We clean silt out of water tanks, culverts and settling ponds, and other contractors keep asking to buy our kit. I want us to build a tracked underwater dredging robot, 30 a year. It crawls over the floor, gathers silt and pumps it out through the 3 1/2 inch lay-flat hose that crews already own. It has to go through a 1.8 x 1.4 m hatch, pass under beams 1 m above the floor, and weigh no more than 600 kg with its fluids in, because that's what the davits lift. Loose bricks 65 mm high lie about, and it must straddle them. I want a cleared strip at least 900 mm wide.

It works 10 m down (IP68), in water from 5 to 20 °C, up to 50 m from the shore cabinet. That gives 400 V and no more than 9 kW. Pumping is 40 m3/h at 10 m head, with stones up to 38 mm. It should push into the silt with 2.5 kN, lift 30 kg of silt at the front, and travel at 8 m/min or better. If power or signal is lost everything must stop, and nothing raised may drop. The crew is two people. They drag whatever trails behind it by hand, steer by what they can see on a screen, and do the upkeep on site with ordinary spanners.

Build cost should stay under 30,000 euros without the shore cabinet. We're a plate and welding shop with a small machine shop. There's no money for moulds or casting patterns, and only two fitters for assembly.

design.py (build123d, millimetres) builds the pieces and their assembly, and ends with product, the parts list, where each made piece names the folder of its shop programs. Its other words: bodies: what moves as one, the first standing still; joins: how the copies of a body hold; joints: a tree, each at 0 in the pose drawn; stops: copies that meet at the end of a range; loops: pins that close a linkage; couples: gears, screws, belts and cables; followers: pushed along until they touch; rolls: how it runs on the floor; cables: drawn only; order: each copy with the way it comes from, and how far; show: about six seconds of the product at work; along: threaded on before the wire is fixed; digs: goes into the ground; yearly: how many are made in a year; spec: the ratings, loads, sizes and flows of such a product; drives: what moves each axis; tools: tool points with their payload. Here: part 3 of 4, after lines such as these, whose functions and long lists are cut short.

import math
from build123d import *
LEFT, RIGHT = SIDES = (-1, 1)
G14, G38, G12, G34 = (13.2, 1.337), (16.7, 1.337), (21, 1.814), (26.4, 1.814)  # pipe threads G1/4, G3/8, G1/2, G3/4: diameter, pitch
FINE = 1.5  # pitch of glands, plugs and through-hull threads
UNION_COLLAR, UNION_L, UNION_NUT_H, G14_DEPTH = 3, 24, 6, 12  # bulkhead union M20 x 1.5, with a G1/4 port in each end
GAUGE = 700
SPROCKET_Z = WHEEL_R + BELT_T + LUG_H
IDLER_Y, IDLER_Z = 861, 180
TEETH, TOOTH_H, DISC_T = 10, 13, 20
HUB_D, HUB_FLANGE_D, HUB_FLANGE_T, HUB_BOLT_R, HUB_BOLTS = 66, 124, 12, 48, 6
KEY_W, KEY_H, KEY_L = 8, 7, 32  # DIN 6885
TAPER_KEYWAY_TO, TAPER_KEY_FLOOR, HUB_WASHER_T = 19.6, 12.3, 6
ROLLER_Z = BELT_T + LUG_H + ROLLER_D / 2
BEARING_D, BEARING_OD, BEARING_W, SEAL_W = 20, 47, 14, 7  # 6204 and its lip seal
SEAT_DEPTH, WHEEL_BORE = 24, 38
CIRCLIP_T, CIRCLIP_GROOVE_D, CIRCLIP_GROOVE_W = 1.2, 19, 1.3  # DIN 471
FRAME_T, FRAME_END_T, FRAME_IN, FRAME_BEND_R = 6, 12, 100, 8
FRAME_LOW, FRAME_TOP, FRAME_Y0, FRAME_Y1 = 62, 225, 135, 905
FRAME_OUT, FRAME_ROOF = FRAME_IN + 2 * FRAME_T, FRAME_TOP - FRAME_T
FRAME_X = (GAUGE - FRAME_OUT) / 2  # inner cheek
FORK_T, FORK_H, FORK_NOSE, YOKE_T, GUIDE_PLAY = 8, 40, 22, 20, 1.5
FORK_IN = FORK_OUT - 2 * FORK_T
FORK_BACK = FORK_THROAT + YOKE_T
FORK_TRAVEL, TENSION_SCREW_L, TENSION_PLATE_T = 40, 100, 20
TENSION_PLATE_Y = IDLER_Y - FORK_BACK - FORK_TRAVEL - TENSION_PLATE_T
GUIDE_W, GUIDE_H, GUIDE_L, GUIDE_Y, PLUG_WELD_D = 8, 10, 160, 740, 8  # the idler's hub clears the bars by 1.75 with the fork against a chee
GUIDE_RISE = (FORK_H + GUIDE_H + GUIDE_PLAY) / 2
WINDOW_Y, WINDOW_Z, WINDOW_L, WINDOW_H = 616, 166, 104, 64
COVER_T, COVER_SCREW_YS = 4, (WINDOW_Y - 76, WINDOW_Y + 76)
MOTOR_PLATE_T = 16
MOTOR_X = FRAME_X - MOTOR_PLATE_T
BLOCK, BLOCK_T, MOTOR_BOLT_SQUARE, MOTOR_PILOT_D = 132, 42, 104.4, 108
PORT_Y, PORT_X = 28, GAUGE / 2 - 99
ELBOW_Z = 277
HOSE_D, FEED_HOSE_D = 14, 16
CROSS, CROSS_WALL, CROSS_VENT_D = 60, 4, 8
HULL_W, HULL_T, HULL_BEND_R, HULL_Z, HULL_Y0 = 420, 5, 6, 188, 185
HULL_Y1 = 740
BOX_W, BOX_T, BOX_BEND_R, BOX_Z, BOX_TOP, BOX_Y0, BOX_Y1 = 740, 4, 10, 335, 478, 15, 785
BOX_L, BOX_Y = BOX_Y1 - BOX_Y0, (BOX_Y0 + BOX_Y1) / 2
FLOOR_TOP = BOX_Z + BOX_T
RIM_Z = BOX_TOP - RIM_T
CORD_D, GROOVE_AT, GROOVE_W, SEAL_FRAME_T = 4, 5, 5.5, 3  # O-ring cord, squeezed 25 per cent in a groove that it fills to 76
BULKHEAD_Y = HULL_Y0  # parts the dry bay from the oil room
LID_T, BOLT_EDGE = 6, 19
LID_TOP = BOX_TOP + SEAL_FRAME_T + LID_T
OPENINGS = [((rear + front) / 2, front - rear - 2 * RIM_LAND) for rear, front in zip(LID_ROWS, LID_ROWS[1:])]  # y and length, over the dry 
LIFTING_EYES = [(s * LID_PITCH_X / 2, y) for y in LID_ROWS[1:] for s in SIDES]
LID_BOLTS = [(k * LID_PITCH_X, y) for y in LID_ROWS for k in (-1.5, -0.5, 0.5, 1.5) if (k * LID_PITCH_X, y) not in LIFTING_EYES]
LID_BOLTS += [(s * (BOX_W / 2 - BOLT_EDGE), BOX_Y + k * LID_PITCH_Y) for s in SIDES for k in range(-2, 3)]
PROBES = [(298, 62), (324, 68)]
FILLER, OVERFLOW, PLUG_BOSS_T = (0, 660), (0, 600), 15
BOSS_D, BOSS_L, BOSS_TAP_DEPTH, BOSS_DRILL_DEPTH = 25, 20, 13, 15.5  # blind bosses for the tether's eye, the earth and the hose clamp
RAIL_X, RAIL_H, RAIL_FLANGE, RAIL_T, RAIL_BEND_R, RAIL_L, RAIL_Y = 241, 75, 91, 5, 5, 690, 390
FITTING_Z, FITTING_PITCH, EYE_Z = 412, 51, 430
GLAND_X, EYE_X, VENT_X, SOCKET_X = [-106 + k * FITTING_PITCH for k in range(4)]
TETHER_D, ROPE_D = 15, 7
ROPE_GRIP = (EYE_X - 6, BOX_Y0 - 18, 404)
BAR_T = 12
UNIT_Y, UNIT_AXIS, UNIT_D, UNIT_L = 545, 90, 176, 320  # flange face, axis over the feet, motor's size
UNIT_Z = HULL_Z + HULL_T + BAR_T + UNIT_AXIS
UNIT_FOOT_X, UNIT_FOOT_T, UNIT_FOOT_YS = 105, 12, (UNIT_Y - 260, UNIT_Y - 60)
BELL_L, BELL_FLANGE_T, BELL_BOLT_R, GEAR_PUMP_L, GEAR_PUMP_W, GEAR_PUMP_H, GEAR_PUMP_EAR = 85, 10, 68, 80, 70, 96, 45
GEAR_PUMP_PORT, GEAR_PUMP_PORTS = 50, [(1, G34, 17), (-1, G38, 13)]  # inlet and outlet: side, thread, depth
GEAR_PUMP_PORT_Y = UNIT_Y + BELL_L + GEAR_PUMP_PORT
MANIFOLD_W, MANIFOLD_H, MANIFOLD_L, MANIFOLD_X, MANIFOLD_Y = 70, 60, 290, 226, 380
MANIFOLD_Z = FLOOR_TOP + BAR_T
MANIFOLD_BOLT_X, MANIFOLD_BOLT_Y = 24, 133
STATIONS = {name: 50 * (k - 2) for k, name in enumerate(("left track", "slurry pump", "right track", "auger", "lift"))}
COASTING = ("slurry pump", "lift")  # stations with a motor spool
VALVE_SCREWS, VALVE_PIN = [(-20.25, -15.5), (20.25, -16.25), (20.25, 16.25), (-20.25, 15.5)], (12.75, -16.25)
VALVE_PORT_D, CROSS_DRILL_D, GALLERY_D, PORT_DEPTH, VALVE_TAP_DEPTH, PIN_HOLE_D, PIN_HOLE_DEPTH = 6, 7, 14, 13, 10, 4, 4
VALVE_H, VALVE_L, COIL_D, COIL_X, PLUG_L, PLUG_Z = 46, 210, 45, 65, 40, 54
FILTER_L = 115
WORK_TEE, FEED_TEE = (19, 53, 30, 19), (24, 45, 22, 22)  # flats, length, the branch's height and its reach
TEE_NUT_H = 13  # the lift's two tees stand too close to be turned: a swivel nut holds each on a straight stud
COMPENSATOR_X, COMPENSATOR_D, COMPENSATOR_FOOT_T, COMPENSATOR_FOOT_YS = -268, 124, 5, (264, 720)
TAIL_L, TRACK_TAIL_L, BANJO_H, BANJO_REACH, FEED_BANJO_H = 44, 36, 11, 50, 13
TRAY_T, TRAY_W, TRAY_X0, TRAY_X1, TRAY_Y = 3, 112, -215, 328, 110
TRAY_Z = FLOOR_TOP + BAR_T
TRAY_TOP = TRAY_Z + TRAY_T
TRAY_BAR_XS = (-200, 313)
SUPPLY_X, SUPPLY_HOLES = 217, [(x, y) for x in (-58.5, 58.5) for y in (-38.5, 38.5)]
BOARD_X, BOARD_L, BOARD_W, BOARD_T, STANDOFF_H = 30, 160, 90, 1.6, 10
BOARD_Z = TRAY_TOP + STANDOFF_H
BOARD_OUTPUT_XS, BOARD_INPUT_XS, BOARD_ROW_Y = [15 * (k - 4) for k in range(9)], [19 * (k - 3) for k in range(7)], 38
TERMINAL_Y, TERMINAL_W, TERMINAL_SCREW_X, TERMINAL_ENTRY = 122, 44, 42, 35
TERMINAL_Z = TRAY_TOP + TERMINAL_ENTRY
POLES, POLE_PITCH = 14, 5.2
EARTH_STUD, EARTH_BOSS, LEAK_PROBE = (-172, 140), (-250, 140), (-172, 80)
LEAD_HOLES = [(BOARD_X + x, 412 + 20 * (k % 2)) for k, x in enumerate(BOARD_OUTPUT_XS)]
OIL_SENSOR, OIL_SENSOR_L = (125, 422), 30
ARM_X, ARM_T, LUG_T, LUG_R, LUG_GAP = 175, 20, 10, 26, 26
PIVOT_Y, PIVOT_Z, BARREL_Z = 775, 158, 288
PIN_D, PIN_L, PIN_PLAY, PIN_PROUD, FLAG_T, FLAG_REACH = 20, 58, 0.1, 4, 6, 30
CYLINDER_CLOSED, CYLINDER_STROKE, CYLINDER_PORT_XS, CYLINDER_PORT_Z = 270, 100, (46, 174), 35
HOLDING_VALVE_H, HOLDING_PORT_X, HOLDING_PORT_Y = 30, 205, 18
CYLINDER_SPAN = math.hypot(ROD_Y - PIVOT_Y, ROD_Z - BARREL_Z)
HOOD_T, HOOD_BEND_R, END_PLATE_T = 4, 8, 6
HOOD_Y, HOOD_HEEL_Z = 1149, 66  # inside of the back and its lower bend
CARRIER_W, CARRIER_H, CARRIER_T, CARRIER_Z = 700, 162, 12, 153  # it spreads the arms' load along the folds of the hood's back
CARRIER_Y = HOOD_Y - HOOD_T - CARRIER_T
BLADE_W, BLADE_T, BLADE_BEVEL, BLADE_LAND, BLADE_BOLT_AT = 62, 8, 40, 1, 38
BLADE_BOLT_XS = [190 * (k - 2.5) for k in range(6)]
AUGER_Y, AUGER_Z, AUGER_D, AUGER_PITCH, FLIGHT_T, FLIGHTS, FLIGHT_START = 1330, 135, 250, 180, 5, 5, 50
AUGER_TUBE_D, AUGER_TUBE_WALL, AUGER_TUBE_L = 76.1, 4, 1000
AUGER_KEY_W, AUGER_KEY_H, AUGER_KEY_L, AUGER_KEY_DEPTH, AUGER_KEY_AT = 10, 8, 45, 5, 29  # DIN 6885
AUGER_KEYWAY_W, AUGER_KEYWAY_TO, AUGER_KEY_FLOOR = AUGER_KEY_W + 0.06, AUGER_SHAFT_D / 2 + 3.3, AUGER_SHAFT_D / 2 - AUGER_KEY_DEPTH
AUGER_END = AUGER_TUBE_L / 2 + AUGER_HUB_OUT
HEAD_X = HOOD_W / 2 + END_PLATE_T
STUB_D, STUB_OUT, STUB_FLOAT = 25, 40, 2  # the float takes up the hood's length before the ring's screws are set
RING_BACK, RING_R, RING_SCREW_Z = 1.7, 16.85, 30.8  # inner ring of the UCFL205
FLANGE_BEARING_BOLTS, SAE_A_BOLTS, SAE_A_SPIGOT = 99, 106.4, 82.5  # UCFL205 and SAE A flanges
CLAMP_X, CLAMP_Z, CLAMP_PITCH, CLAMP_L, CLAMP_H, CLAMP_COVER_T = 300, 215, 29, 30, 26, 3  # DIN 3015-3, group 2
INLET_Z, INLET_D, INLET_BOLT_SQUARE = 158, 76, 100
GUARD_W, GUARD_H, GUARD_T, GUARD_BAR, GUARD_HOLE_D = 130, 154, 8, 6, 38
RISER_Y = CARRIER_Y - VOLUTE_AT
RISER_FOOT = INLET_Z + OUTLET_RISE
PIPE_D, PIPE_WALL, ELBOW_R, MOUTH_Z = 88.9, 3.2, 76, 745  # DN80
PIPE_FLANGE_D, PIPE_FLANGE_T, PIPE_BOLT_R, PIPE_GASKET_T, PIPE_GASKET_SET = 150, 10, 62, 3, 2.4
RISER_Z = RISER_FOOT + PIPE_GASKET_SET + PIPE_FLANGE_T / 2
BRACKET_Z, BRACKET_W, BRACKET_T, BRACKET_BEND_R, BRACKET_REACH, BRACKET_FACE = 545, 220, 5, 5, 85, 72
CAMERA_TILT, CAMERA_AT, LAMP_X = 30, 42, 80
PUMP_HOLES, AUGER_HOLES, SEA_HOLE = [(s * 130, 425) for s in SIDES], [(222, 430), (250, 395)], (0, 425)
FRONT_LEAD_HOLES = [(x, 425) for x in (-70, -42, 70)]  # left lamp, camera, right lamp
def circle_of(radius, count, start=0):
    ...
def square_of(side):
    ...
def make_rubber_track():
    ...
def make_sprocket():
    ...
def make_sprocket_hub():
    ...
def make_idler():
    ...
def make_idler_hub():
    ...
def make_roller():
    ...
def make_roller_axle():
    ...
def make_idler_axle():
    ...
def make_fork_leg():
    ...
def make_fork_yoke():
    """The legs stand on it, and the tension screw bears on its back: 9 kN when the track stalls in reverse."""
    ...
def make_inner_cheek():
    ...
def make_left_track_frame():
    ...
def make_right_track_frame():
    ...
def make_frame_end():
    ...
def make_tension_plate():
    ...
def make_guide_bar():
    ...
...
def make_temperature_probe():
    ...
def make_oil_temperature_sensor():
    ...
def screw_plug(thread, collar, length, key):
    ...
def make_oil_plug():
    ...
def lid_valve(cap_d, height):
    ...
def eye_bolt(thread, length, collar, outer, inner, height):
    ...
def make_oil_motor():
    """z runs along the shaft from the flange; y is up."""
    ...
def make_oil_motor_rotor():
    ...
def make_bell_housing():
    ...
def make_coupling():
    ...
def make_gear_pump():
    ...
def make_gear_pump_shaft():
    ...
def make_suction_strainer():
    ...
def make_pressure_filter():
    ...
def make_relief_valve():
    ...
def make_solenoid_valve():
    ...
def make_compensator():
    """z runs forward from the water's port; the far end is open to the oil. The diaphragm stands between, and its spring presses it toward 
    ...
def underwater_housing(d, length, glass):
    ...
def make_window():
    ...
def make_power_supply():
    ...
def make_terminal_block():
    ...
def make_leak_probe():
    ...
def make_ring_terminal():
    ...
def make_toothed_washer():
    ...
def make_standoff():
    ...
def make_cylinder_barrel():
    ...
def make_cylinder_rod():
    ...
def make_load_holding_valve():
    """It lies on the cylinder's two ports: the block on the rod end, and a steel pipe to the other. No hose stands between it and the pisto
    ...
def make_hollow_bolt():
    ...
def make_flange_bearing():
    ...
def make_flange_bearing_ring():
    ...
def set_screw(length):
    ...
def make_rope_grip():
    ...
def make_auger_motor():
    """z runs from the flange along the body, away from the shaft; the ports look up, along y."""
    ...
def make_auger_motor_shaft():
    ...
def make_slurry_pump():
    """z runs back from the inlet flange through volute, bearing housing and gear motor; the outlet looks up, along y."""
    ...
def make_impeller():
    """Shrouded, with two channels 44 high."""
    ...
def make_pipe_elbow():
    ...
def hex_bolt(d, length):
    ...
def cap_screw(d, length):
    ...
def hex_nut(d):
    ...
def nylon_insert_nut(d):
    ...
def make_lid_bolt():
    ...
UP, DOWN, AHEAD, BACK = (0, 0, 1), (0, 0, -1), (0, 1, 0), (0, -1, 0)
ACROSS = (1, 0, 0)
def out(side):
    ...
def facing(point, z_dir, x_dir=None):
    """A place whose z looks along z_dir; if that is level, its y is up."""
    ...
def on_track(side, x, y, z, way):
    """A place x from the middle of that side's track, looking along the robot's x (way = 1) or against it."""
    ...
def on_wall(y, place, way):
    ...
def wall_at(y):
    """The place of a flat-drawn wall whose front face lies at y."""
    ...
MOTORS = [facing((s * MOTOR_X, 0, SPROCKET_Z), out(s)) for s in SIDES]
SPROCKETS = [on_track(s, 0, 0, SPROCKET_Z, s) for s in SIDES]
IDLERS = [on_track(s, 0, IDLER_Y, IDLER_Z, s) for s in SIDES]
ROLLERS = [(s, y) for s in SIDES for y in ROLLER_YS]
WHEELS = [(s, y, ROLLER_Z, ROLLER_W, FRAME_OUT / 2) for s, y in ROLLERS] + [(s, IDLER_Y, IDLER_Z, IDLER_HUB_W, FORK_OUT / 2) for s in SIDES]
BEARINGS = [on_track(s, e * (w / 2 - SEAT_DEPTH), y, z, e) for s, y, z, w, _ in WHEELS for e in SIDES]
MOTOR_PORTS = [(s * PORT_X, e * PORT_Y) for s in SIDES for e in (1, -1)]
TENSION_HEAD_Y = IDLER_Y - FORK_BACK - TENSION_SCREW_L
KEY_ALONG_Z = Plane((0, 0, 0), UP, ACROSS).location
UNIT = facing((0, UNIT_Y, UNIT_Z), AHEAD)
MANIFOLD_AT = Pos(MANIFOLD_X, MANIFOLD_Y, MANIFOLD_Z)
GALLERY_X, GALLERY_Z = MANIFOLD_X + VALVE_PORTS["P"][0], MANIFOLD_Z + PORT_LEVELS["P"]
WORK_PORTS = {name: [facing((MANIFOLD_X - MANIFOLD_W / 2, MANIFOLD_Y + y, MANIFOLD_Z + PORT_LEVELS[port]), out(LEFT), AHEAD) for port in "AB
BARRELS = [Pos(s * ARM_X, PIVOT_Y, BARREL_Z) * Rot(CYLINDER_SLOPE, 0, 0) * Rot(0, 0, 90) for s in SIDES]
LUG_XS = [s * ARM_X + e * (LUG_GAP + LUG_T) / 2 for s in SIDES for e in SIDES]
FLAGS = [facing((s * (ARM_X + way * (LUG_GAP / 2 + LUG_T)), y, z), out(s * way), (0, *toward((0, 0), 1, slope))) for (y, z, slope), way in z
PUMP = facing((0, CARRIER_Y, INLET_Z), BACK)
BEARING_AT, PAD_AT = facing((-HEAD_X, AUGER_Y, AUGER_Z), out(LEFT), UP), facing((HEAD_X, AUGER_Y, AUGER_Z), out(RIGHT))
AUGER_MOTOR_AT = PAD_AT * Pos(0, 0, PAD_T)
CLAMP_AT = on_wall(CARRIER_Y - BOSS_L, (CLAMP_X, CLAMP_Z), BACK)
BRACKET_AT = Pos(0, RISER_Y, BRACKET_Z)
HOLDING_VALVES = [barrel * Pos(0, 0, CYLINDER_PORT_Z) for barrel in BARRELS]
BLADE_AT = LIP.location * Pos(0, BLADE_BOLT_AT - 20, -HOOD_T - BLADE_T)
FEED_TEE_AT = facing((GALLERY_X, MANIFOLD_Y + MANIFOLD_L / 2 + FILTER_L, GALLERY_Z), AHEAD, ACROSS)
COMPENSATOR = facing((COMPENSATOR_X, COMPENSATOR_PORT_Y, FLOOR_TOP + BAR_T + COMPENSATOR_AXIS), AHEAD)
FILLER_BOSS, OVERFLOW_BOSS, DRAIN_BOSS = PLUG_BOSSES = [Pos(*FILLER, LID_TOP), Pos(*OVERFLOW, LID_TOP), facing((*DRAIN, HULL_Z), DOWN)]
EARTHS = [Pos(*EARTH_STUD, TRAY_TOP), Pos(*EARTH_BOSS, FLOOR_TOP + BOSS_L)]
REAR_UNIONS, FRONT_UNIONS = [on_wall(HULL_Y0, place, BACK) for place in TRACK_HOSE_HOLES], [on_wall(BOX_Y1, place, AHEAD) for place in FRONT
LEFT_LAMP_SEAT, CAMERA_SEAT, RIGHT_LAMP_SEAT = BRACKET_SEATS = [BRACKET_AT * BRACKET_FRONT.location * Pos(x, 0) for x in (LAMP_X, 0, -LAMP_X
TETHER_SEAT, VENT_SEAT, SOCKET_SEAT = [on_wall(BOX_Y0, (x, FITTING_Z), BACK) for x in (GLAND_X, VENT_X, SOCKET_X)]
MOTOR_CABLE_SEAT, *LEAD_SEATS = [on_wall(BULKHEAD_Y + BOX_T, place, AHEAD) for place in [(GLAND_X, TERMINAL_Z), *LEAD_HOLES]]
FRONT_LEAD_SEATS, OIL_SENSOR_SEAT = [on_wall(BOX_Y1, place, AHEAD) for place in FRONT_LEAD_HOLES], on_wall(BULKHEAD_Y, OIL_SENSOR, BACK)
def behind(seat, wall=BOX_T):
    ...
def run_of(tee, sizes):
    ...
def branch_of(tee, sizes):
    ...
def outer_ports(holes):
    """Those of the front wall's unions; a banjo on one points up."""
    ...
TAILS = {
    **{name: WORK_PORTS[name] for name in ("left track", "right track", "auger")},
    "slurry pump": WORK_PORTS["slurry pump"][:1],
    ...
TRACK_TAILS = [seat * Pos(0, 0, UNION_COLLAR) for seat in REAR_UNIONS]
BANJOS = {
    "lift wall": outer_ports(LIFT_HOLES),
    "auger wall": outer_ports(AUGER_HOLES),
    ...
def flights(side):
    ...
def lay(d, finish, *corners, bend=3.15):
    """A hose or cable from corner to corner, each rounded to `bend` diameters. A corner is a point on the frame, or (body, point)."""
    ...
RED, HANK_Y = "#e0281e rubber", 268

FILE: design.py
HANK = [(0, 130, 150, 620, 24), (-10, 150, 170, 604, 24), (-22, 161, 160, 588, 26), (-22, 166, 190, 578, 30), (-28, 170, 176, 562, 30), (-22, 160, 200, 554, 34),
        (0, 184, 186, 538, 2), (4, 196, 208, 530, 0), (0, 194, 190, 520, 0), (6, 202, 212, 512, 0), (2, 196, 194, 502, 0), (4, 200, 214, LID_TOP + TETHER_D / 2 + 0.5, 0)]


def hank_point(turns):
    """Along the hank from its top, counter-clockwise; a turn starts at the front, where it passes into the next."""
    whole, part = min(int(turns), len(HANK) - 1), turns - min(int(turns), len(HANK) - 1)
    blend = max(0, (part - 0.75) / 0.25)
    blend = blend * blend * (3 - 2 * blend)
    x, rx, ry, z, fall = [a + (b - a) * blend for a, b in zip(HANK[whole], HANK[min(whole + 1, len(HANK) - 1)])]
    angle = 2 * math.pi * (part + 0.3)
    return Vector(x + rx * math.cos(angle), HANK_Y + ry * math.sin(angle), z - fall * math.cos(angle))


def tether():
    cable = lay(TETHER_D, RED, (GLAND_X, TERMINAL_Y - TERMINAL_W / 2, TERMINAL_Z), (GLAND_X, 84, TERMINAL_Z), (GLAND_X, 42, FITTING_Z), (GLAND_X, BOX_Y0, FITTING_Z), (GLAND_X, -32, FITTING_Z),
                (-92, -92, 378), (-20, -88, 408), (135, -25, 503), (205, 45, 576), (180, 125, 590), (120, 240, 598), (85, 370, 604), tuple(hank_point(0)))
    cable["through"].pop()
    for step in range(8 * len(HANK) - 6):
        point = hank_point(step / 8)
        cable["through"].append(["frame", [round(v, 1) for v in point], [round(v, 3) for v in (hank_point(step / 8 + 0.002) - point).normalized()]])
    tie = lay(TETHER_D, RED, tuple(hank_point(len(HANK) - 0.75)), (-166, 100, 494), (-140, 92, 560), (-132, 112, 652), (-62, 205, 656), (-45, 235, 494), (10, 320, 494))
    cable["through"] += tie["through"]  # its end is turned round the hank
    return cable


def lead(*corners):
    return lay(5, "black", *corners)


def wire(colour, *corners):
    return lay(3, colour, *corners)


def board_output(number):
    """From that plug of the board through its gland, into the oil room."""
    x, z = LEAD_HOLES[number]
    y = TRAY_Y + BOARD_ROW_Y
    return [(x, y, BOARD_Z + BOARD_T), (x, y, z), (x, BULKHEAD_Y, z)]


def board_input(number, height):
    x, y = BOARD_X + BOARD_INPUT_XS[number], TRAY_Y - BOARD_ROW_Y
    return [(x, y, height), (x, y, BOARD_Z + BOARD_T)]


def to_bracket(number, past_riser, *turn):
    """Through the oil room and the front wall, then in a slack arch beside the riser to the back of a lamp or the camera."""
    (x, z), (wall_x, wall_z) = LEAD_HOLES[number], FRONT_LEAD_HOLES[number]
    stud = [("head", tuple((BRACKET_SEATS[number] * Pos(0, 0, -run)).position)) for run in (36, 14)]
    return lead(*board_output(number), (x, 222, z), (x, 265, 458), (x, 660, 458), (wall_x, 735, wall_z), (wall_x, BOX_Y1, wall_z), (wall_x, BOX_Y1 + 38, wall_z), (past_riser, BOX_Y1 + 45, 545),
                *[("head", point) for point in [(past_riser, RISER_Y - 60, 605), *turn]], *stud)


def to_valve(number, station):
    """To the plug of the nearer coil, and on over the valve to the other."""
    x, z = LEAD_HOLES[number]
    y, plug = MANIFOLD_Y + station, MANIFOLD_Z + MANIFOLD_H + PLUG_Z
    return [lead(*board_output(number), (x, 220, z), (x, 250, plug), (x, y, plug), (MANIFOLD_X - COIL_X - PLUG_L / 2, y, plug)),
            lead(*[(MANIFOLD_X + s * (COIL_X - PLUG_L / 2), y, plug) for s in SIDES])]


TERMINAL_TOP, TERMINAL_FRONT = TERMINAL_Z + 13, TERMINAL_Y + TERMINAL_W / 2
POLE_XS = [GLAND_X + POLE_PITCH * (k - (POLES - 1) / 2) for k in range(POLES)]  # U, V, W, the cut-out's pair, L, N, PE, data pair and screen, video pair and screen
SUPPLY_TERMINALS = [(SUPPLY_X - 71, TRAY_Y + 12 - 9.5 * (k - 3), TRAY_TOP + 19.5) for k in range(7)]  # L, N, PE, 0 V, 0 V, +24 V, +24 V
PE_SIDE, RELIEF_COIL = POLE_XS[0] - POLE_PITCH / 2, (branch_of(FEED_TEE_AT, FEED_TEE) * Pos(0, 0, 46)).position


def to_supply(number, height):
    x, y, z = SUPPLY_TERMINALS[number]
    pole = POLE_XS[5 + number]
    return [(pole, TERMINAL_Y + 13, TERMINAL_TOP - 4), (pole, TERMINAL_Y + 13, height), (-50, 128 - 5 * number, height), (120, 128 - 5 * number, height), (x, y, height), (x, y, z)]


LEADS = [
    lay(12, "black rubber", (GLAND_X, TERMINAL_FRONT, TERMINAL_Z), (GLAND_X, BULKHEAD_Y, TERMINAL_Z), (GLAND_X, 228, TERMINAL_Z), (-45, 310, TERMINAL_Z + 1), (-45, UNIT_Y - 103, TERMINAL_Z + 1)),  # oil motor
    *[wire(colour, *to_supply(k, 418 - 4 * k)) for k, colour in enumerate(("brown", "blue", "green"))],
    wire("green", SUPPLY_TERMINALS[3], SUPPLY_TERMINALS[2]),  # links 0 V to PE
    wire("green", (PE_SIDE, TERMINAL_Y - 12, TRAY_TOP + 20), (EARTH_STUD[0], 92, TRAY_TOP + 20), (EARTH_STUD[0], 92, TRAY_TOP + 3.2), (EARTH_STUD[0], EARTH_STUD[1] - 25, TRAY_TOP + 3.2)),
    wire("green", (PE_SIDE, TERMINAL_Y - 12, TRAY_TOP + 32), (EARTH_BOSS[0], 92, TRAY_TOP + 32), (EARTH_BOSS[0], 92, FLOOR_TOP + BOSS_L + 3.2), (EARTH_BOSS[0], EARTH_BOSS[1] - 25, FLOOR_TOP + BOSS_L + 3.2)),  # the hull's own earth
    *[wire(colour, SUPPLY_TERMINALS[k], (*SUPPLY_TERMINALS[k][:2], height), *[(x + shift, y, z) for x, y, z in board_input(6, height)]) for colour, k, shift, height in (("black", 4, -2.5, 398), ("red", 5, 2.5, 392))],
    *[wire("grey", (POLE_XS[pole], TERMINAL_Y - 13, TERMINAL_TOP - 4), (POLE_XS[pole], TERMINAL_Y - 13, height), *[(x + shift, y, z) for x, y, z in board_input(1, height)])
      for pole, shift, height in ((9, 4, 421), (12, -4, 414))],  # screened pairs for data and video
    wire("grey", (LEAK_PROBE[0], LEAK_PROBE[1] - 23, TRAY_Z - 5), (LEAK_PROBE[0], 40, TRAY_Z - 5), (LEAK_PROBE[0], 40, 372), (-120, 66, 372), *board_input(0, 378)),
    wire("grey", (SOCKET_X, BOX_Y0 + 14, FITTING_Z), (SOCKET_X, 45, FITTING_Z), *board_input(2, FITTING_Z)),
    *[wire("grey", (x, y, LID_TOP - 14), (x, y, 440 - 10 * k), (-60, y, 440 - 10 * k), (-60, y + 30, 440 - 10 * k), *board_input(3 + k, 440 - 10 * k)) for k, (x, y) in enumerate(PROBES)],  # with a loop, so that the lid lifts off
    wire("grey", (OIL_SENSOR[0], BULKHEAD_Y - OIL_SENSOR_L, OIL_SENSOR[1]), (OIL_SENSOR[0], 140, OIL_SENSOR[1]), (110, 135, 405), *board_input(5, 405)),
    to_bracket(0, -LAMP_X), to_bracket(1, -58, (-58, RISER_Y + 37, 605)), to_bracket(2, LAMP_X),
    *[branch for k, station in enumerate(STATIONS.values()) for branch in to_valve(7 - k, station)],
    lead(*board_output(8), (LEAD_HOLES[8][0], 228, LEAD_HOLES[8][1]), (345, 228, LEAD_HOLES[8][1]), (345, 560, GALLERY_Z), (RELIEF_COIL.X, 610, GALLERY_Z), (RELIEF_COIL.X, RELIEF_COIL.Y - 18, GALLERY_Z)),  # unloading coil
]
STRAIN_ROPE = lay(ROPE_D, RED, (*ROPE_GRIP[:2], 388), ROPE_GRIP, (*ROPE_GRIP[:2], EYE_Z - 6), (EYE_X + 16, ROPE_GRIP[1], EYE_Z + 16), (60, 2, 488), (150, 2, 518), (170, 20, 540))  # seized to the tether, it keeps its pull off the gland


if __name__ == "__main__":
    track, sprocket, sprocket_hub, idler, idler_hub = make_rubber_track(), make_sprocket(), make_sprocket_hub(), make_idler(), make_idler_hub()
    roller, roller_axle, idler_axle, fork_leg, fork_yoke = make_roller(), make_roller_axle(), make_idler_axle(), make_fork_leg(), make_fork_yoke()
    inner_ring, outer_ring, circlip, lip_seal, grease_bolt = make_bearing_inner_ring(), make_bearing_outer_ring(), make_circlip(), make_lip_seal(), make_grease_bolt()
    key, auger_key = parallel_key(KEY_W, KEY_H, KEY_L), parallel_key(AUGER_KEY_W, AUGER_KEY_H, AUGER_KEY_L)
    travel_motor, travel_shaft, valve = make_travel_motor(), make_travel_motor_shaft(), make_solenoid_valve()
    inner_cheek, frame_end, tension_plate, guide_bar, cover, motor_plate = make_inner_cheek(), make_frame_end(), make_tension_plate(), make_guide_bar(), make_tensioner_cover(), make_motor_plate()
    box_side, rail, motor_bar, mounting_bar = make_box_side(), make_rail(), make_motor_bar(), make_mounting_bar()
    eye_cap, plug_boss, blind_boss, earth_tag, toothed_washer = make_eye_cap(), make_plug_boss(), make_blind_boss(), make_ring_terminal(), make_toothed_washer()
    pivot_lug, rod_lug, arm, bush, pin, flag = make_pivot_lug(), make_rod_lug(), make_arm(), make_bush(), make_pin(), make_pin_flag()
    barrel, rod, auger_hub, paddle = make_cylinder_barrel(), make_cylinder_rod(), make_auger_hub(), make_paddle()
    left_flight, right_flight = make_left_hand_flight(), make_right_hand_flight()
    adapter, elbow, hose_end, union, union_nut = make_port_adapter(), make_swivel_elbow(), make_hose_end(), make_bulkhead_union(), make_union_nut()
    hose_tail, track_tail, banjo = tail_fitting(G14, 17, HOSE_D, 7), tail_fitting(G14, 17, HOSE_D, 5, TRACK_TAIL_L), banjo_fitting(G14, 17, HOSE_D, 7, BANJO_H)
    work_tee, holding_valve, hollow_bolt, m20_gland_nut, lead_nut = run_tee(G14, G14_DEPTH, 7, *WORK_TEE, TEE_NUT_H), make_load_holding_valve(), make_hollow_bolt(), gland_nut(20), gland_nut(12)
    penetrator, round_cap, window, standoff, lid_bolt = make_lead_penetrator(), make_round_cap(), make_window(), make_standoff(), make_lid_bolt()
    slotted_nut, split_pin, lamp, lifting_eye = make_slotted_nut(), make_split_pin(), underwater_housing(56, 50, 44), eye_bolt(12, 20.5, 30, 54, 30, 53)
    m6x10, m8x12, m8x16, m10x25, m10x30, m8x40 = hex_bolt(6, 10), hex_bolt(8, 12), hex_bolt(8, 16), hex_bolt(10, 25), hex_bolt(10, 30), hex_bolt(8, 40)
    m12x30, m12x60, m14x40, m20x100 = hex_bolt(12, 30), hex_bolt(12, 60), hex_bolt(14, 40), hex_bolt(20, TENSION_SCREW_L)
    m3x5, m3x6, m5x50, m8x16_cap, m8x25, m8x70 = cap_screw(3, 5), cap_screw(3, 6), cap_screw(5, 50), cap_screw(8, 16), cap_screw(8, 25), cap_screw(8, 70)
    m14_nut, m20_nut = nylon_insert_nut(14), hex_nut(20)

    m10_washer, m12_washer, m20_washer = pipe(20, 4.75, 2), pipe(24, 5.5, 2.5), pipe(50, 14.5, HUB_WASHER_T)

    assembly = Compound(children=[
        Pos(0, 0, 0) * make_hull(),  # Hull-1
        wall_at(HULL_Y0 + HULL_T) * make_hull_rear_wall(),  # Hull rear wall-1
        wall_at(HULL_Y1) * make_hull_front_wall(),  # Hull front wall-1
        Pos(0, HULL_Y0 + 5 + CROSS / 2, HULL_Z - CROSS / 2) * make_rear_cross_member(),  # Rear cross member-1
        Pos(0, HULL_Y1 - CROSS / 2, HULL_Z - CROSS / 2) * make_front_cross_member(),  # Front cross member-1
        Pos(-GAUGE / 2, 0, 0) * make_left_track_frame(),  # Left track frame-1
        Pos(GAUGE / 2, 0, 0) * make_right_track_frame(),  # Right track frame-1
        *[Pos(s * (FRAME_X + FRAME_T / 2), 0, 0) * inner_cheek for s in SIDES],  # Inner cheek
        *[facing((s * GAUGE / 2, FRAME_Y0 + FRAME_END_T, 0), BACK) * frame_end for s in SIDES],  # Frame end
        *[facing((s * GAUGE / 2, TENSION_PLATE_Y + TENSION_PLATE_T, 0), BACK) * tension_plate for s in SIDES],  # Tension plate
        *[Pos(s * GAUGE / 2 + e * (FRAME_IN - GUIDE_W) / 2, GUIDE_Y, IDLER_Z + h * GUIDE_RISE) * guide_bar for s in SIDES for h in (1, -1) for e in SIDES],  # Guide bar
        *[Pos(s * (MOTOR_X + MOTOR_PLATE_T / 2), 0, SPROCKET_Z) * motor_plate for s in SIDES],  # Motor plate
        *[Pos(x, 0, 0) * pivot_lug for x in LUG_XS],  # Pivot lug
        *[Pos(0, y, HULL_Z + HULL_T) * motor_bar for y in UNIT_FOOT_YS],  # Motor bar
        Pos(0, 0, BOX_Z) * make_box_floor(),  # Box floor-1
        *[Pos(MANIFOLD_X, MANIFOLD_Y + s * MANIFOLD_BOLT_Y, FLOOR_TOP) * mounting_bar for s in SIDES],  # Mounting bar
        *[Pos(x, TRAY_Y, FLOOR_TOP) * Rot(0, 0, 90) * mounting_bar for x in TRAY_BAR_XS],  # Mounting bar
        *[Pos(COMPENSATOR_X, y, FLOOR_TOP) * mounting_bar for y in COMPENSATOR_FOOT_YS],  # Mounting bar
        *[Pos(0, BOX_Y, BOX_Z) * Rot(0, 0, turn) * box_side for turn in (180, 0)],  # Box side
        wall_at(BOX_Y0 + BOX_T) * make_box_rear_wall(),  # Box rear wall-1
        wall_at(BOX_Y1) * make_box_front_wall(),  # Box front wall-1
        wall_at(BULKHEAD_Y + BOX_T) * make_bulkhead(),  # Bulkhead-1
        Pos(0, 0, RIM_Z) * make_rim(),  # Rim-1
        Pos(0, 0, BOX_TOP) * make_seal_frame(),  # Seal frame-1
        Pos(0, OPENINGS[0][0], BOX_TOP) * make_dry_bay_frame(),  # Dry bay frame-1
        Pos(0, OPENINGS[1][0], BOX_TOP) * make_oil_room_frame(),  # Oil room frame-1
        *[Pos(x, y, RIM_Z) * eye_cap for x, y in LIFTING_EYES],  # Eye cap
        *[place * blind_boss for place in (on_wall(BOX_Y0 + BOX_T, (EYE_X, EYE_Z), BACK), EARTHS[1], CLAMP_AT)],  # Blind boss
        *[place * plug_boss for place in PLUG_BOSSES],  # Plug boss

        Pos(0, OPENINGS[0][0], BOX_TOP + CORD_D / 2) * make_dry_bay_gasket(),  # Dry bay gasket-1
        Pos(0, OPENINGS[1][0], BOX_TOP + CORD_D / 2) * make_oil_room_gasket(),  # Oil room gasket-1
        Pos(0, 0, LID_TOP - LID_T) * make_lid(),  # Lid-1
        *[Pos(s * RAIL_X, RAIL_Y, LID_TOP) * Rot(0, 0, turn) * rail for s, turn in zip(SIDES, (0, 180))],  # Rail
        *[Pos(x, y, LID_TOP) * lid_bolt for x, y in LID_BOLTS],  # Lid bolt
        *[Pos(x, y, LID_TOP) * Rot(0, 0, 90) * lifting_eye for x, y in LIFTING_EYES],  # Lifting eye
        Pos(*PROBES[0], LID_TOP) * make_depth_sensor(),  # Depth sensor-1
        Pos(*PROBES[1], LID_TOP) * make_temperature_probe(),  # Temperature probe-1
        FILLER_BOSS * Pos(0, 0, PLUG_BOSS_T) * lid_valve(22, 36),  # Fill valve-1
        OVERFLOW_BOSS * Pos(0, 0, PLUG_BOSS_T) * lid_valve(30, 28),  # Tank relief valve-1
        DRAIN_BOSS * Pos(0, 0, PLUG_BOSS_T) * make_oil_plug(),  # Oil plug-1

        *[Pos(s * GAUGE / 2, 0, 0) * track for s in SIDES],  # Rubber track
        *[place * travel_motor for place in MOTORS],  # Travel motor
        *[place * travel_shaft for place in MOTORS],  # Travel motor shaft
        *[place * Pos(x, y, -BLOCK_T) * Rot(180, 0, 0) * m12_washer for place in MOTORS for x, y in square_of(MOTOR_BOLT_SQUARE)],  # Motor washer
        *[place * Pos(x, y, -BLOCK_T - 2.5) * Rot(180, 0, 0) * m12x60 for place in MOTORS for x, y in square_of(MOTOR_BOLT_SQUARE)],  # Motor bolt
        *[place * Pos(TAPER_KEY_FLOOR, 0, 4) * KEY_ALONG_Z * key for place in SPROCKETS],  # Key
        *[place * sprocket_hub for place in SPROCKETS],  # Sprocket hub
        *[place * sprocket for place in SPROCKETS],  # Sprocket
        *[place * Pos(0, 0, MOTOR_NUT_AT - HUB_WASHER_T) * m20_washer for place in MOTORS],  # Hub washer
        *[place * Pos(0, 0, MOTOR_NUT_AT) * slotted_nut for place in MOTORS],  # Slotted nut
        *[place * Pos(0, 0, SPLIT_PIN_AT) * split_pin for place in MOTORS],  # Split pin
        *[place * idler for place in IDLERS],  # Idler
        *[place * idler_hub for place in IDLERS],  # Idler hub
        *[place * idler_axle for place in IDLERS],  # Idler axle
        *[place * Pos(x, y, DISC_T / 2) * m10x30 for place in SPROCKETS + IDLERS for x, y in circle_of(HUB_BOLT_R, HUB_BOLTS)],  # Hub bolt
        *[on_track(s, 0, y, ROLLER_Z, 1) * roller for s, y in ROLLERS],  # Roller
        *[on_track(s, 0, y, ROLLER_Z, s) * roller_axle for s, y in ROLLERS],  # Roller axle
        *[place * inner_ring for place in BEARINGS],  # Bearing inner ring
        *[place * outer_ring for place in BEARINGS],  # Bearing outer ring
        *[place * Pos(0, 0, BEARING_W + (CIRCLIP_GROOVE_W - CIRCLIP_T) / 2) * circlip for place in BEARINGS],  # Circlip
        *[place * Pos(0, 0, SEAT_DEPTH - 1) * Rot(180, 0, 0) * lip_seal for place in BEARINGS],  # Lip seal
        *[on_track(s, -s * seat, y, z, -s) * m10x25 for s, y, z, _, seat in WHEELS],  # Axle bolt
        *[on_track(s, s * seat, y, z, s) * grease_bolt for s, y, z, _, seat in WHEELS],  # Grease bolt
        *[Pos(s * GAUGE / 2 + e * (FORK_IN + FORK_T) / 2, IDLER_Y, IDLER_Z) * fork_leg for s in SIDES for e in SIDES],  # Fork leg
        *[Pos(s * GAUGE / 2, IDLER_Y - FORK_BACK + YOKE_T / 2, IDLER_Z) * fork_yoke for s in SIDES],  # Fork yoke
        *[facing((s * GAUGE / 2, TENSION_HEAD_Y, IDLER_Z), BACK) * m20x100 for s in SIDES],  # Tension screw
        *[facing((s * GAUGE / 2, TENSION_PLATE_Y, IDLER_Z), BACK) * m20_nut for s in SIDES],  # Tension lock nut
        *[Pos(s * (GAUGE + FRAME_OUT + COVER_T) / 2, 0, WINDOW_Z) * cover for s in SIDES],  # Tensioner cover
        *[on_track(s, s * (FRAME_OUT / 2 + COVER_T), y, WINDOW_Z, s) * m6x10 for s in SIDES for y in COVER_SCREW_YS],  # Cover screw
        *[Pos(x, y, SPROCKET_Z + BLOCK / 2) * adapter for x, y in MOTOR_PORTS],  # Port adapter
        *[Pos(x, y, ELBOW_FOOT) * Rot(0, 0, 180 * (x > 0)) * elbow for x, y in MOTOR_PORTS],  # Swivel elbow
        *[facing((x - math.copysign(ELBOW_REACH, x), y, ELBOW_Z), out(-math.copysign(1, x))) * hose_end for x, y in MOTOR_PORTS],  # Hose end
        *[seat * union for seat in REAR_UNIONS + FRONT_UNIONS],  # Bulkhead union
        *[behind(seat, HULL_T) * union_nut for seat in REAR_UNIONS],  # Union nut
        *[behind(seat) * union_nut for seat in FRONT_UNIONS],  # Union nut
        *[place * track_tail for place in TRACK_TAILS],  # Track hose tail
        outer_ports([SEA_HOLE])[0] * make_inlet_screen(),  # Inlet screen-1

        UNIT * make_oil_motor(),  # Oil motor-1
        UNIT * make_oil_motor_rotor(),  # Oil motor rotor-1
        UNIT * make_bell_housing(),  # Bell housing-1
        UNIT * make_coupling(),  # Coupling-1
        UNIT * COUPLING_SCREW * Pos(0, 0, -1) * set_screw(12),  # Coupling screw-1
        UNIT * Pos(0, 0, BELL_L) * make_gear_pump(),  # Gear pump-1
        UNIT * Pos(0, 0, BELL_L) * make_gear_pump_shaft(),  # Gear pump shaft-1
        *[UNIT * Pos(x, y, BELL_FLANGE_T) * m8x25 for x, y in circle_of(BELL_BOLT_R, 4, 45)],  # Power unit screw
        *[UNIT * Pos(s * GEAR_PUMP_EAR, 0, BELL_L + 12) * m8x25 for s in SIDES],  # Power unit screw
        *[Pos(s * UNIT_FOOT_X, y, UNIT_Z - UNIT_AXIS + UNIT_FOOT_T) * m10_washer for y in UNIT_FOOT_YS for s in SIDES],  # Foot washer
        *[Pos(s * UNIT_FOOT_X, y, UNIT_Z - UNIT_AXIS + UNIT_FOOT_T + 2) * m10x25 for y in UNIT_FOOT_YS for s in SIDES],  # Foot bolt
        facing((-GEAR_PUMP_W / 2, GEAR_PUMP_PORT_Y, UNIT_Z), out(LEFT)) * make_suction_strainer(),  # Suction strainer-1
        facing((GEAR_PUMP_W / 2, GEAR_PUMP_PORT_Y, UNIT_Z), out(RIGHT)) * tail_fitting(G38, 22, FEED_HOSE_D, 9.5),  # Feed tail-1
        FEED_TEE_AT * run_tee(G38, PORT_DEPTH, 10, *FEED_TEE),  # Feed tee-1
        run_of(FEED_TEE_AT, FEED_TEE) * Rot(0, 0, 180) * banjo_fitting(G38, 22, FEED_HOSE_D, 9.5, FEED_BANJO_H),  # Feed banjo-1
        branch_of(FEED_TEE_AT, FEED_TEE) * make_relief_valve(),  # Relief valve-1
        COMPENSATOR * make_compensator(),  # Compensator-1
        *[Pos(COMPENSATOR_X + s * MANIFOLD_BOLT_X, y, FLOOR_TOP + BAR_T + COMPENSATOR_FOOT_T) * m8x16_cap for y in COMPENSATOR_FOOT_YS for s in SIDES],  # Compensator screw
        MANIFOLD_AT * make_manifold(),  # Manifold-1
        *[MANIFOLD_AT * Pos(a * MANIFOLD_BOLT_X, b * MANIFOLD_BOLT_Y, MANIFOLD_H) * m8x70 for a in SIDES for b in SIDES],  # Manifold screw
        *[MANIFOLD_AT * Pos(0, y, MANIFOLD_H) * valve for name, y in STATIONS.items() if name not in COASTING],  # Solenoid valve
        *[MANIFOLD_AT * Pos(0, STATIONS[name], MANIFOLD_H) * valve for name in COASTING],  # Coasting valve
        *[MANIFOLD_AT * Pos(x, station + y, MANIFOLD_H + VALVE_H - 5) * m5x50 for station in STATIONS.values() for x, y in VALVE_SCREWS],  # Valve screw
        facing((GALLERY_X, MANIFOLD_Y + MANIFOLD_L / 2, GALLERY_Z), AHEAD) * make_pressure_filter(),  # Pressure filter-1
        facing((GALLERY_X, MANIFOLD_Y - MANIFOLD_L / 2, GALLERY_Z), BACK) * screw_plug(G38[0], 22, 12, 8),  # Gallery plug-1
        WORK_PORTS["slurry pump"][1] * screw_plug(G14[0], 18, 12, 6),  # Port plug-1
        *[port * work_tee for port in WORK_PORTS["lift"]],  # Lift tee
        *[place * hose_tail for places in TAILS.values() for place in places],  # Hose tail
        *[place * banjo for places in BANJOS.values() for place in places],  # Banjo

        TETHER_SEAT * make_tether_gland(),  # Tether gland-1
        behind(TETHER_SEAT) * gland_nut(25),  # Tether gland nut-1
        on_wall(BOX_Y0, (EYE_X, EYE_Z), BACK) * Rot(0, 0, -45) * eye_bolt(8, 13, 20, 36, 20, 36),  # Tether eye-1
        Pos(*ROPE_GRIP) * make_rope_grip(),  # Rope grip-1
        VENT_SEAT * round_cap,  # Vent cap-1
        SOCKET_SEAT * round_cap,  # Service socket-1
        MOTOR_CABLE_SEAT * make_motor_cable_penetrator(),  # Motor cable penetrator-1
        *[behind(seat) * m20_gland_nut for seat in (VENT_SEAT, SOCKET_SEAT, MOTOR_CABLE_SEAT)],  # Gland nut
        *[seat * penetrator for seat in LEAD_SEATS + FRONT_LEAD_SEATS],  # Lead penetrator
        OIL_SENSOR_SEAT * make_oil_temperature_sensor(),  # Oil temperature sensor-1
        *[behind(seat) * lead_nut for seat in (*LEAD_SEATS, *FRONT_LEAD_SEATS, OIL_SENSOR_SEAT)],  # Lead gland nut
        Pos(0, 0, TRAY_Z) * make_electronics_plate(),  # Electronics plate-1
        *[Pos(x, y, TRAY_TOP) * m8x12 for x, y in TRAY_BOLTS],  # Plate bolt
        Pos(SUPPLY_X, TRAY_Y, TRAY_TOP) * Rot(0, 0, 180) * make_power_supply(),  # Power supply-1
        Pos(GLAND_X, TERMINAL_Y, TRAY_TOP) * make_terminal_block(),  # Terminal block-1
        *[Pos(x, y, TRAY_TOP) * standoff for x, y in BOARD_POSTS],  # Standoff
        Pos(BOARD_X, TRAY_Y, BOARD_Z) * make_valve_driver_board(),  # Valve driver board-1
        facing((*LEAK_PROBE, TRAY_Z), DOWN, BACK) * make_leak_probe(),  # Leak probe-1
        *[facing((x, y, TRAY_Z), DOWN) * m3x6 for x, y in SUPPLY_SCREWS],  # Supply screw
        *[Pos(x, y, BOARD_Z + BOARD_T) * m3x5 for x, y in BOARD_POSTS],  # Small screw
        *[Pos(x, y, TRAY_TOP + 2) * m3x5 for x, y in TERMINAL_SCREWS],  # Small screw
        facing((*LEAK_PROBE, TRAY_Z - 2), DOWN) * m3x5,  # Small screw-7
        *[place * Rot(0, 0, -90) * earth_tag for place in EARTHS],  # Earth tag
        *[place * Pos(0, 0, 1) * toothed_washer for place in EARTHS],  # Toothed washer
        *[place * Pos(0, 0, 1.8) * m8x12 for place in EARTHS],  # Earth screw
        facing((*EARTH_STUD, TRAY_Z), DOWN) * hex_nut(8),  # Earth nut-1

        Pos(0, 0, 0) * make_hood(),  # Hood-1
        on_wall(CARRIER_Y + CARRIER_T, (0, INLET_Z), BACK) * make_carrier_plate(),  # Carrier plate-1
        Pos(END_PLATE_T / 2 - HEAD_X, 0, 0) * make_bearing_end_plate(),  # Bearing end plate-1
        Pos(HEAD_X - END_PLATE_T / 2, 0, 0) * make_motor_end_plate(),  # Motor end plate-1
        PAD_AT * make_motor_pad(),  # Motor pad-1
        Pos(PAD_AT.position) * make_motor_guard(),  # Motor guard-1
        CLAMP_AT * make_hose_clamp(),  # Hose clamp-1
        CLAMP_AT * Pos(0, 0, CLAMP_H + CLAMP_COVER_T) * hex_bolt(8, 40),  # Clamp bolt-1
        *[Pos(s * ARM_X, 0, 0) * arm for s in SIDES],  # Arm
        *[Pos(x, 0, 0) * rod_lug for x in LUG_XS],  # Rod lug
        *[facing((s * ARM_X + e * ARM_T / 2, PIVOT_Y, PIVOT_Z), out(e)) * bush for s in SIDES for e in SIDES],  # Bush
        BLADE_AT * make_blade(),  # Blade-1
        *[LIP.location * Pos(x, BLADE_BOLT_AT) * m8x12 for x in BLADE_BOLT_XS],  # Blade bolt
        *[place * Pos(0, 0, FLAG_T + PIN_PROUD) * pin for place in FLAGS],  # Pin
        *[place * flag for place in FLAGS],  # Pin flag
        *[place * Pos(FLAG_REACH, 0, FLAG_T) * m8x16 for place in FLAGS],  # Flag bolt
        *[place * barrel for place in BARRELS],  # Cylinder barrel
        *[place * Pos(CYLINDER_SPAN - CYLINDER_CLOSED, 0, 0) * rod for place in BARRELS],  # Cylinder rod
        *[place * holding_valve for place in HOLDING_VALVES],  # Load-holding valve
        *[place * Pos(x, 0, HOLDING_VALVE_H) * hollow_bolt for place in HOLDING_VALVES for x in CYLINDER_PORT_XS],  # Hollow bolt

        facing((-AUGER_TUBE_L / 2, AUGER_Y, AUGER_Z), out(RIGHT)) * make_auger_tube(),  # Auger tube-1
        *[facing((s * AUGER_TUBE_L / 2, AUGER_Y, AUGER_Z), out(s)) * auger_hub for s in SIDES],  # Auger hub
        *[place * right_flight for place in flights(LEFT)],  # Right-hand flight
        *[place * left_flight for place in flights(RIGHT)],  # Left-hand flight
        *[Plane((0, AUGER_Y, AUGER_Z), (0, 0, s), AHEAD).location * paddle for s in SIDES],  # Paddle
        facing((-AUGER_END, AUGER_Y, AUGER_Z), out(LEFT)) * make_stub_axle(),  # Stub axle-1
        *[facing((s * (AUGER_END - AUGER_KEY_AT), AUGER_Y, AUGER_Z), out(s)) * Pos(AUGER_KEY_FLOOR, 0, 0) * KEY_ALONG_Z * auger_key for s in SIDES],  # Auger key
        BEARING_AT * make_flange_bearing(),  # Flange bearing-1
        BEARING_AT * make_flange_bearing_ring(),  # Flange bearing ring-1
        *[BEARING_AT * place * Pos(0, 0, STUB_D / 2 + 5 - RING_R) * set_screw(5) for place in RING_SCREWS],  # Ring screw
        *[BEARING_AT * Pos(s * FLANGE_BEARING_BOLTS / 2, 0, -END_PLATE_T) * Rot(180, 0, 0) * m14x40 for s in SIDES],  # Flange bearing bolt
        *[BEARING_AT * Pos(s * FLANGE_BEARING_BOLTS / 2, 0, 14) * m14_nut for s in SIDES],  # Flange bearing nut
        AUGER_MOTOR_AT * make_auger_motor(),  # Auger motor-1
        AUGER_MOTOR_AT * make_auger_motor_shaft(),  # Auger motor shaft-1
        *[AUGER_MOTOR_AT * Pos(s * SAE_A_BOLTS / 2, 0, 14) * m12x30 for s in SIDES],  # Auger motor bolt

        PUMP * make_slurry_pump(),  # Slurry pump-1
        PUMP * make_impeller(),  # Impeller-1
        on_wall(HOOD_Y, (0, INLET_Z), AHEAD) * make_stone_guard(),  # Stone guard-1
        *[on_wall(HOOD_Y + GUARD_T, (x, INLET_Z + z), AHEAD) * m8x40 for x, z in square_of(INLET_BOLT_SQUARE)],  # Pump bolt
        Pos(0, RISER_Y, RISER_FOOT) * make_riser_gasket(),  # Riser gasket-1
        Pos(0, RISER_Y, RISER_FOOT + PIPE_GASKET_SET) * make_riser_flange(),  # Riser flange-1
        Pos(0, RISER_Y, RISER_Z) * make_riser(),  # Riser-1
        Pos(0, RISER_Y, MOUTH_Z - ELBOW_R) * make_pipe_elbow(),  # Pipe elbow-1
        facing((0, RISER_Y - ELBOW_R, MOUTH_Z), BACK) * make_hose_spigot(),  # Hose spigot-1
        *[Pos(x, RISER_Y + y, RISER_Z + PIPE_FLANGE_T / 2) * m10x25 for x, y in circle_of(PIPE_BOLT_R, 4, 45)],  # Riser bolt
        BRACKET_AT * make_camera_bracket(),  # Camera bracket-1
        *[seat * lamp for seat in (LEFT_LAMP_SEAT, RIGHT_LAMP_SEAT)],  # Lamp
        *[seat * Pos(0, 0, 45) * window for seat in (LEFT_LAMP_SEAT, RIGHT_LAMP_SEAT)],  # Lamp window
        CAMERA_SEAT * underwater_housing(56, 70, 44),  # Camera-1
        CAMERA_SEAT * Pos(0, 0, 65) * window,  # Camera window-1
        *[behind(seat, BRACKET_T) * m20_gland_nut for seat in BRACKET_SEATS],  # Gland nut
    ])


# ---------------------------------------------------------------- Product

def copies(name, numbers):
    return [f"{name}-{k}" for k in (range(1, numbers + 1) if isinstance(numbers, int) else numbers)]


def share(name, each, index):
    """The copies of the index-th user, where each has that many."""
    return copies(name, range(each * index + 1, each * (index + 1) + 1))


def ends(name, places, *where):
    """The copies of a hose's end that are screwed in at those places."""
    owners = [owner for owner, there in places.items() for _ in there]
    return copies(name, [k for k, owner in enumerate(owners, 1) if owner in where])


def made(material, finish, *names):
    return {name: {"folder": name.lower().replace(" ", "_").replace("-", "_"), "material": material, "finish": finish} for name in names}


def bought(what, finish, material=None, grams=None, threads=None, **more):
    given = {"bought": what, "finish": finish, "material": material, "grams": grams, "threads": threads, **more}
    return {word: value for word, value in given.items() if value is not None}


def fastener(what):
    return bought(what, "stainless steel", "stainless steel 316")


def thread(male, size, start, way, length):
    return {"male": male, "d": size[0], "pitch": size[1], "from": list(start), "to": [round(a + b * length, 2) for a, b in zip(start, way)]}


def stud(size, length):
    return [thread(True, size, (0, 0, 0), DOWN, length)]


def tee_threads(size, depth, sizes):
    _, length, branch, reach = sizes
    return [*stud(size, 11), thread(False, size, (0, 0, length), DOWN, depth), thread(False, size, (reach, 0, branch), out(LEFT), depth)]


def put(what, way=None, travel=None):
    step = {"put": [what] if isinstance(what, str) else what}
    return {**step, "from": list(way), "travel": travel} if way else step


def led(what, *path):
    return {"put": what, "path": [list(move) for move in path]}


def group(name, steps, way, travel):
    return [{"group": name, "steps": steps}, put("@" + name, way, travel)]


def hinge(name, on, at, axis=ACROSS, **more):
    return {"name": name, "type": "hinge", "on": on, "moves": name, "at": list(at), "axis": list(axis), **more}


def joined(how, one, others):
    return [[one, other, how] for other in ([others] if isinstance(others, str) else others)]


STEEL, BLACK, BRIGHT = "mild steel S235", "#17171a paint", "stainless steel"

M3, M6, M8, M10, M14_HOSE, M20 = (3, 0.5), (6, 1), (8, 1.25), (10, 1.5), (14, FINE), (20, 2.5)
TRAVEL_MOTOR = "orbital hydraulic wheel motor 315 cm3, 600 N m, taper roller bearings, 35 mm taper shaft, G1/2"
OIL_MOTOR = "oil-immersed induction motor 400 V 7.5 kW 2850 rpm, for converter duty, with thermal cut-out"
GEAR_PUMP = "hydraulic gear pump group 2, 11 cm3, 250 bar"
CYLINDER = "hydraulic cylinder 40/25 x 100, eye ends for 20 mm pins, 180 bar"
AUGER_MOTOR = "orbital hydraulic motor 125 cm3, 300 N m, SAE A flange, 32 mm keyed shaft"
SLURRY_PUMP = "submersible slurry pump DN80, two-channel impeller, with 8 cm3 hydraulic gear motor, 2000 rpm, 40 m3/h at 10 m, 38 mm solids"
FLANGE_BEARING = "two-bolt flange ball bearing SUCFL205, stainless, triple-lip seals, 25 mm bore"
LAMP, CAMERA_UNIT = "underwater LED lamp 24 V 10 W, M20 stud, moulded lead, IP68", "underwater camera 1080p 24 V 3 W, balanced video output, M20 stud, moulded lead, IP68"

pieces = {
    **made(STEEL, BLACK, "Hull", "Hull rear wall", "Hull front wall", "Rear cross member", "Front cross member", "Left track frame", "Right track frame", "Inner cheek", "Frame end", "Tension plate", "Guide bar",
           "Motor plate", "Pivot lug", "Motor bar", "Box floor", "Mounting bar", "Box side", "Box rear wall", "Box front wall", "Bulkhead", "Rim", "Seal frame", "Dry bay frame", "Oil room frame", "Eye cap",
           "Plug boss", "Blind boss", "Lid", "Rail", "Fork leg", "Fork yoke", "Tensioner cover", "Idler",
           "Hood", "Carrier plate", "Bearing end plate", "Motor end plate", "Motor pad", "Motor guard", "Arm", "Rod lug", "Auger tube", "Left-hand flight", "Right-hand flight", "Paddle", "Riser flange", "Riser", "Hose spigot",
           "Camera bracket"),
    **made("structural steel S355", BLACK, "Auger hub"),
    **made("steel C45", BLACK, "Sprocket hub", "Idler hub", "Roller"),
    **made("wear steel 450 HB", BLACK, "Sprocket", "Blade", "Stone guard"),
    **made("stainless steel 304", BRIGHT, "Pin", "Pin flag", "Stub axle"),
    **made("stainless steel 304", "hard chrome", "Roller axle", "Idler axle"),
    **made("phosphor bronze", "bronze", "Bush"),
    **made("rubber NBR", "black rubber", "Riser gasket"),
    **made("aluminium 6061-T6", "aluminium", "Manifold"),
    **made("aluminium 5052-H32", "aluminium", "Electronics plate"),
    **made("FR4", "green", "Valve driver board"),
    "Rubber track": bought("rubber track 150 x 72 x 34, steel cords and cores", "#2b2b2b rubber", "rubber", 19000),
    "Travel motor": bought(TRAVEL_MOTOR, BLACK, "cast iron", 10400, [thread(False, G12, (s * PORT_Y, BLOCK / 2, PORT_X - MOTOR_X), (0, -1, 0), 15) for s in SIDES]),
    "Travel motor shaft": bought(TRAVEL_MOTOR, "bright steel", "steel", 1800, [thread(True, (20, FINE), (0, 0, MOTOR_NOSE_AT), UP, SPLIT_PIN_AT + 6 - MOTOR_NOSE_AT)]),
    "Hub washer": bought("hardened washer DIN 6340 M20, 21 x 50 x 6", "zinc steel", "steel", 76),
    "Slotted nut": bought("castle nut DIN 935 M20 x 1.5", "zinc steel", "steel", 68, [thread(False, (20, FINE), (0, 0, 0), UP, 16)]),
    "Split pin": bought("cotter pin 4 x 40, A4, legs opened", BRIGHT, "stainless steel", 4, set=True),
    "Key": bought("parallel key DIN6885 A 8 x 7 x 32, steel C45", "bright steel", "steel C45", 13),
    "Auger key": bought("parallel key DIN6885 A 10 x 8 x 45, steel C45", "bright steel", "steel C45", 27),
    "Dry bay gasket": bought("O-ring 510 x 4, NBR 70", "black rubber", "rubber NBR", 26),
    "Oil room gasket": bought("O-ring 760 x 4, NBR 70", "black rubber", "rubber NBR", 38),
    "Bearing inner ring": bought("BEARING 6204", "bright steel"),
    "Bearing outer ring": bought("BEARING 6204", "bright steel"),
    "Circlip": bought("shaft circlip DIN 471 20 x 1.2, groove 19 x 1.3", "blackened spring steel", "spring steel", 1.3),
    "Lip seal": bought("rotary shaft seal 20 x 47 x 7, pressure type, 5 bar, nbr, stainless spring", "black rubber", "rubber NBR", 16),
    "Grease bolt": bought("hollow hexagon bolt M10 x 25 with grease nipple DIN 71412, A4", BRIGHT, "stainless steel", 27, stud(M10, 25)),
    "Port adapter": bought("hydraulic adapter G1/2 to M14 x 1.5, with bonded seal", "zinc steel", "steel", 70, [*stud(G12, 13), thread(True, M14_HOSE, (0, 0, 9), UP, 13)]),
    "Swivel elbow": bought("hydraulic swivel elbow M14 x 1.5 (L), 315 bar", "zinc steel", "steel", 85, [thread(False, M14_HOSE, (0, 0, 0), UP, 9), thread(True, M14_HOSE, (8, 0, ELBOW_RISE), ACROSS, 13)]),
    "Hose end": bought("crimped hose end DN6, M14 x 1.5 swivel nut", "zinc steel", "steel", 62, [thread(False, M14_HOSE, (0, 0, 0), UP, 9)]),
    "Hose tail": bought("crimped hose tail for 14 mm hose, G1/4 swivel male", "zinc steel", "steel", 60, stud(G14, 11)),
    "Banjo": bought("crimped hose banjo DN8 with G1/4 hollow bolt", "zinc steel", "steel", 110, stud(G14, 11)),
    "Feed tail": bought("crimped hose tail DN10, G3/8 swivel male", "zinc steel", "steel", 75, stud(G38, 11)),
    "Feed banjo": bought("crimped hose banjo DN10 with G3/8 hollow bolt", "zinc steel", "steel", 150, stud(G38, 11)),
    "Track hose tail": bought("crimped hose tail DN6, G1/4 swivel male, black zinc-nickel", "blackened steel", "steel", 48, stud(G14, 11)),
    "Lift tee": bought("swivel-nut run tee on a straight stud adapter G1/4, two female ports, 315 bar", "zinc steel", "steel", 110, tee_threads(G14, G14_DEPTH, WORK_TEE)),
    "Feed tee": bought("adjustable run tee G3/8, one male and two female ports, 315 bar", "zinc steel", "steel", 150, tee_threads(G38, PORT_DEPTH, FEED_TEE)),
    "Bulkhead union": bought("hydraulic bulkhead union M20 x 1.5, G1/4 female both ends, with O-ring, 350 bar", BRIGHT, "stainless steel", 45,
                             [*stud((20, FINE), UNION_L), thread(False, G14, (0, 0, UNION_COLLAR), DOWN, G14_DEPTH), thread(False, G14, (0, 0, -UNION_L), UP, G14_DEPTH)]),
    "Union nut": bought("bulkhead lock nut M20 x 1.5, 27 across flats, 6 high", "zinc steel", "steel", 16, [thread(False, (20, FINE), (0, 0, 0), UP, UNION_NUT_H)]),
    "Inlet screen": bought("mesh strainer G1/4, 0.5 mm", BRIGHT, "stainless steel", 40, stud(G14, 11)),
    "Hose clamp": bought("twin hose clamp DIN 3015-3 for two 14 mm hoses, with cover plate", "black plastic", "PP", 60),
    "Load-holding valve": bought("double counterbalance valve G1/4, set to 160 bar, pilot ratio 4.5, cylinder-mounted with its pipe, epoxy-painted like the cylinder", BLACK, "steel", 1000,
                                 [thread(False, G14, (HOLDING_PORT_X, s * HOLDING_PORT_Y, HOLDING_VALVE_H), DOWN, PORT_DEPTH) for s in SIDES]),
    "Hollow bolt": bought("hollow banjo bolt G1/4 x 40, with bonded seals", "zinc steel", "steel", 48, [thread(True, G14, (0, 0, -HOLDING_VALVE_H + 2), DOWN, 12)]),
    "Oil motor": bought(OIL_MOTOR, "grey paint", "aluminium", 21000, [thread(False, M8, (x, y, 0), DOWN, 18) for x, y in circle_of(BELL_BOLT_R, 4, 45)]),
    "Oil motor rotor": bought(OIL_MOTOR, "bright steel", "steel", 10000),
    "Bell housing": bought("bell housing 160 for group 2 gear pump", "aluminium", "aluminium", 1200, [thread(False, M8, (s * GEAR_PUMP_EAR, 0, BELL_L), DOWN, 16) for s in SIDES]),
    "Coupling": bought("jaw coupling size 24, bores 28 and 18, keyed", "aluminium", "aluminium", 330, [thread(False, M6, (0, 27, 18), BACK, 13)]),
    "Gear pump": bought(GEAR_PUMP, "aluminium", "aluminium", 2900, [thread(False, port, (s * GEAR_PUMP_W / 2, 0, GEAR_PUMP_PORT), out(-s), depth) for s, port, depth in GEAR_PUMP_PORTS]),
    "Gear pump shaft": bought(GEAR_PUMP, "bright steel", "steel", 400),
    "Suction strainer": bought("suction strainer G3/4, 125 micron", BRIGHT, "stainless steel", 200, stud(G34, 15)),
    "Pressure filter": bought("in-line pressure filter G3/8, 25 micron, 210 bar, with 6 bar bypass", "blue paint", "aluminium", 450, [*stud(G38, 11), thread(False, G38, (0, 0, FILTER_L), DOWN, PORT_DEPTH)]),
    "Relief valve": bought("oil relief valve G3/8, set to 125 bar, with normally open unloading coil 24 V 16 W", "zinc steel", "steel", 420, stud(G38, 11)),
    "Solenoid valve": bought("proportional 4/3 solenoid valve ISO 4401-03, pressure-compensated spool, closed centre, 24 V 16 W, Deutsch plugs", "blue paint", "cast iron", 1900),
    "Coasting valve": bought("proportional 4/3 solenoid valve ISO 4401-03, motor spool (A and B to tank in the centre), 24 V 16 W, Deutsch plugs", "blue paint", "cast iron", 1900),
    "Compensator": bought("rolling-diaphragm pressure compensator 4.5 l, spring bias 0.1 to 0.2 bar, foot-mounted, G1/4", "black anodised", "aluminium", 3000, [thread(False, G14, (0, 0, 0), UP, PORT_DEPTH)]),
    "Gallery plug": bought("blanking plug G3/8 with captive seal, 400 bar", "zinc steel", "steel", 28, stud(G38, 12)),
    "Port plug": bought("blanking plug G1/4 with captive seal, 400 bar", "zinc steel", "steel", 16, stud(G14, 12)),
    "Oil plug": bought("hexagon screw plug DIN910 M20x1.5, with sealing ring", BRIGHT, "stainless steel", 70, stud((20, FINE), 14)),
    "Fill valve": bought("oil fill valve M20 x 1.5: check valve with quick-release nipple, cap and sealing ring", BRIGHT, "stainless steel", 110, stud((20, FINE), 14)),
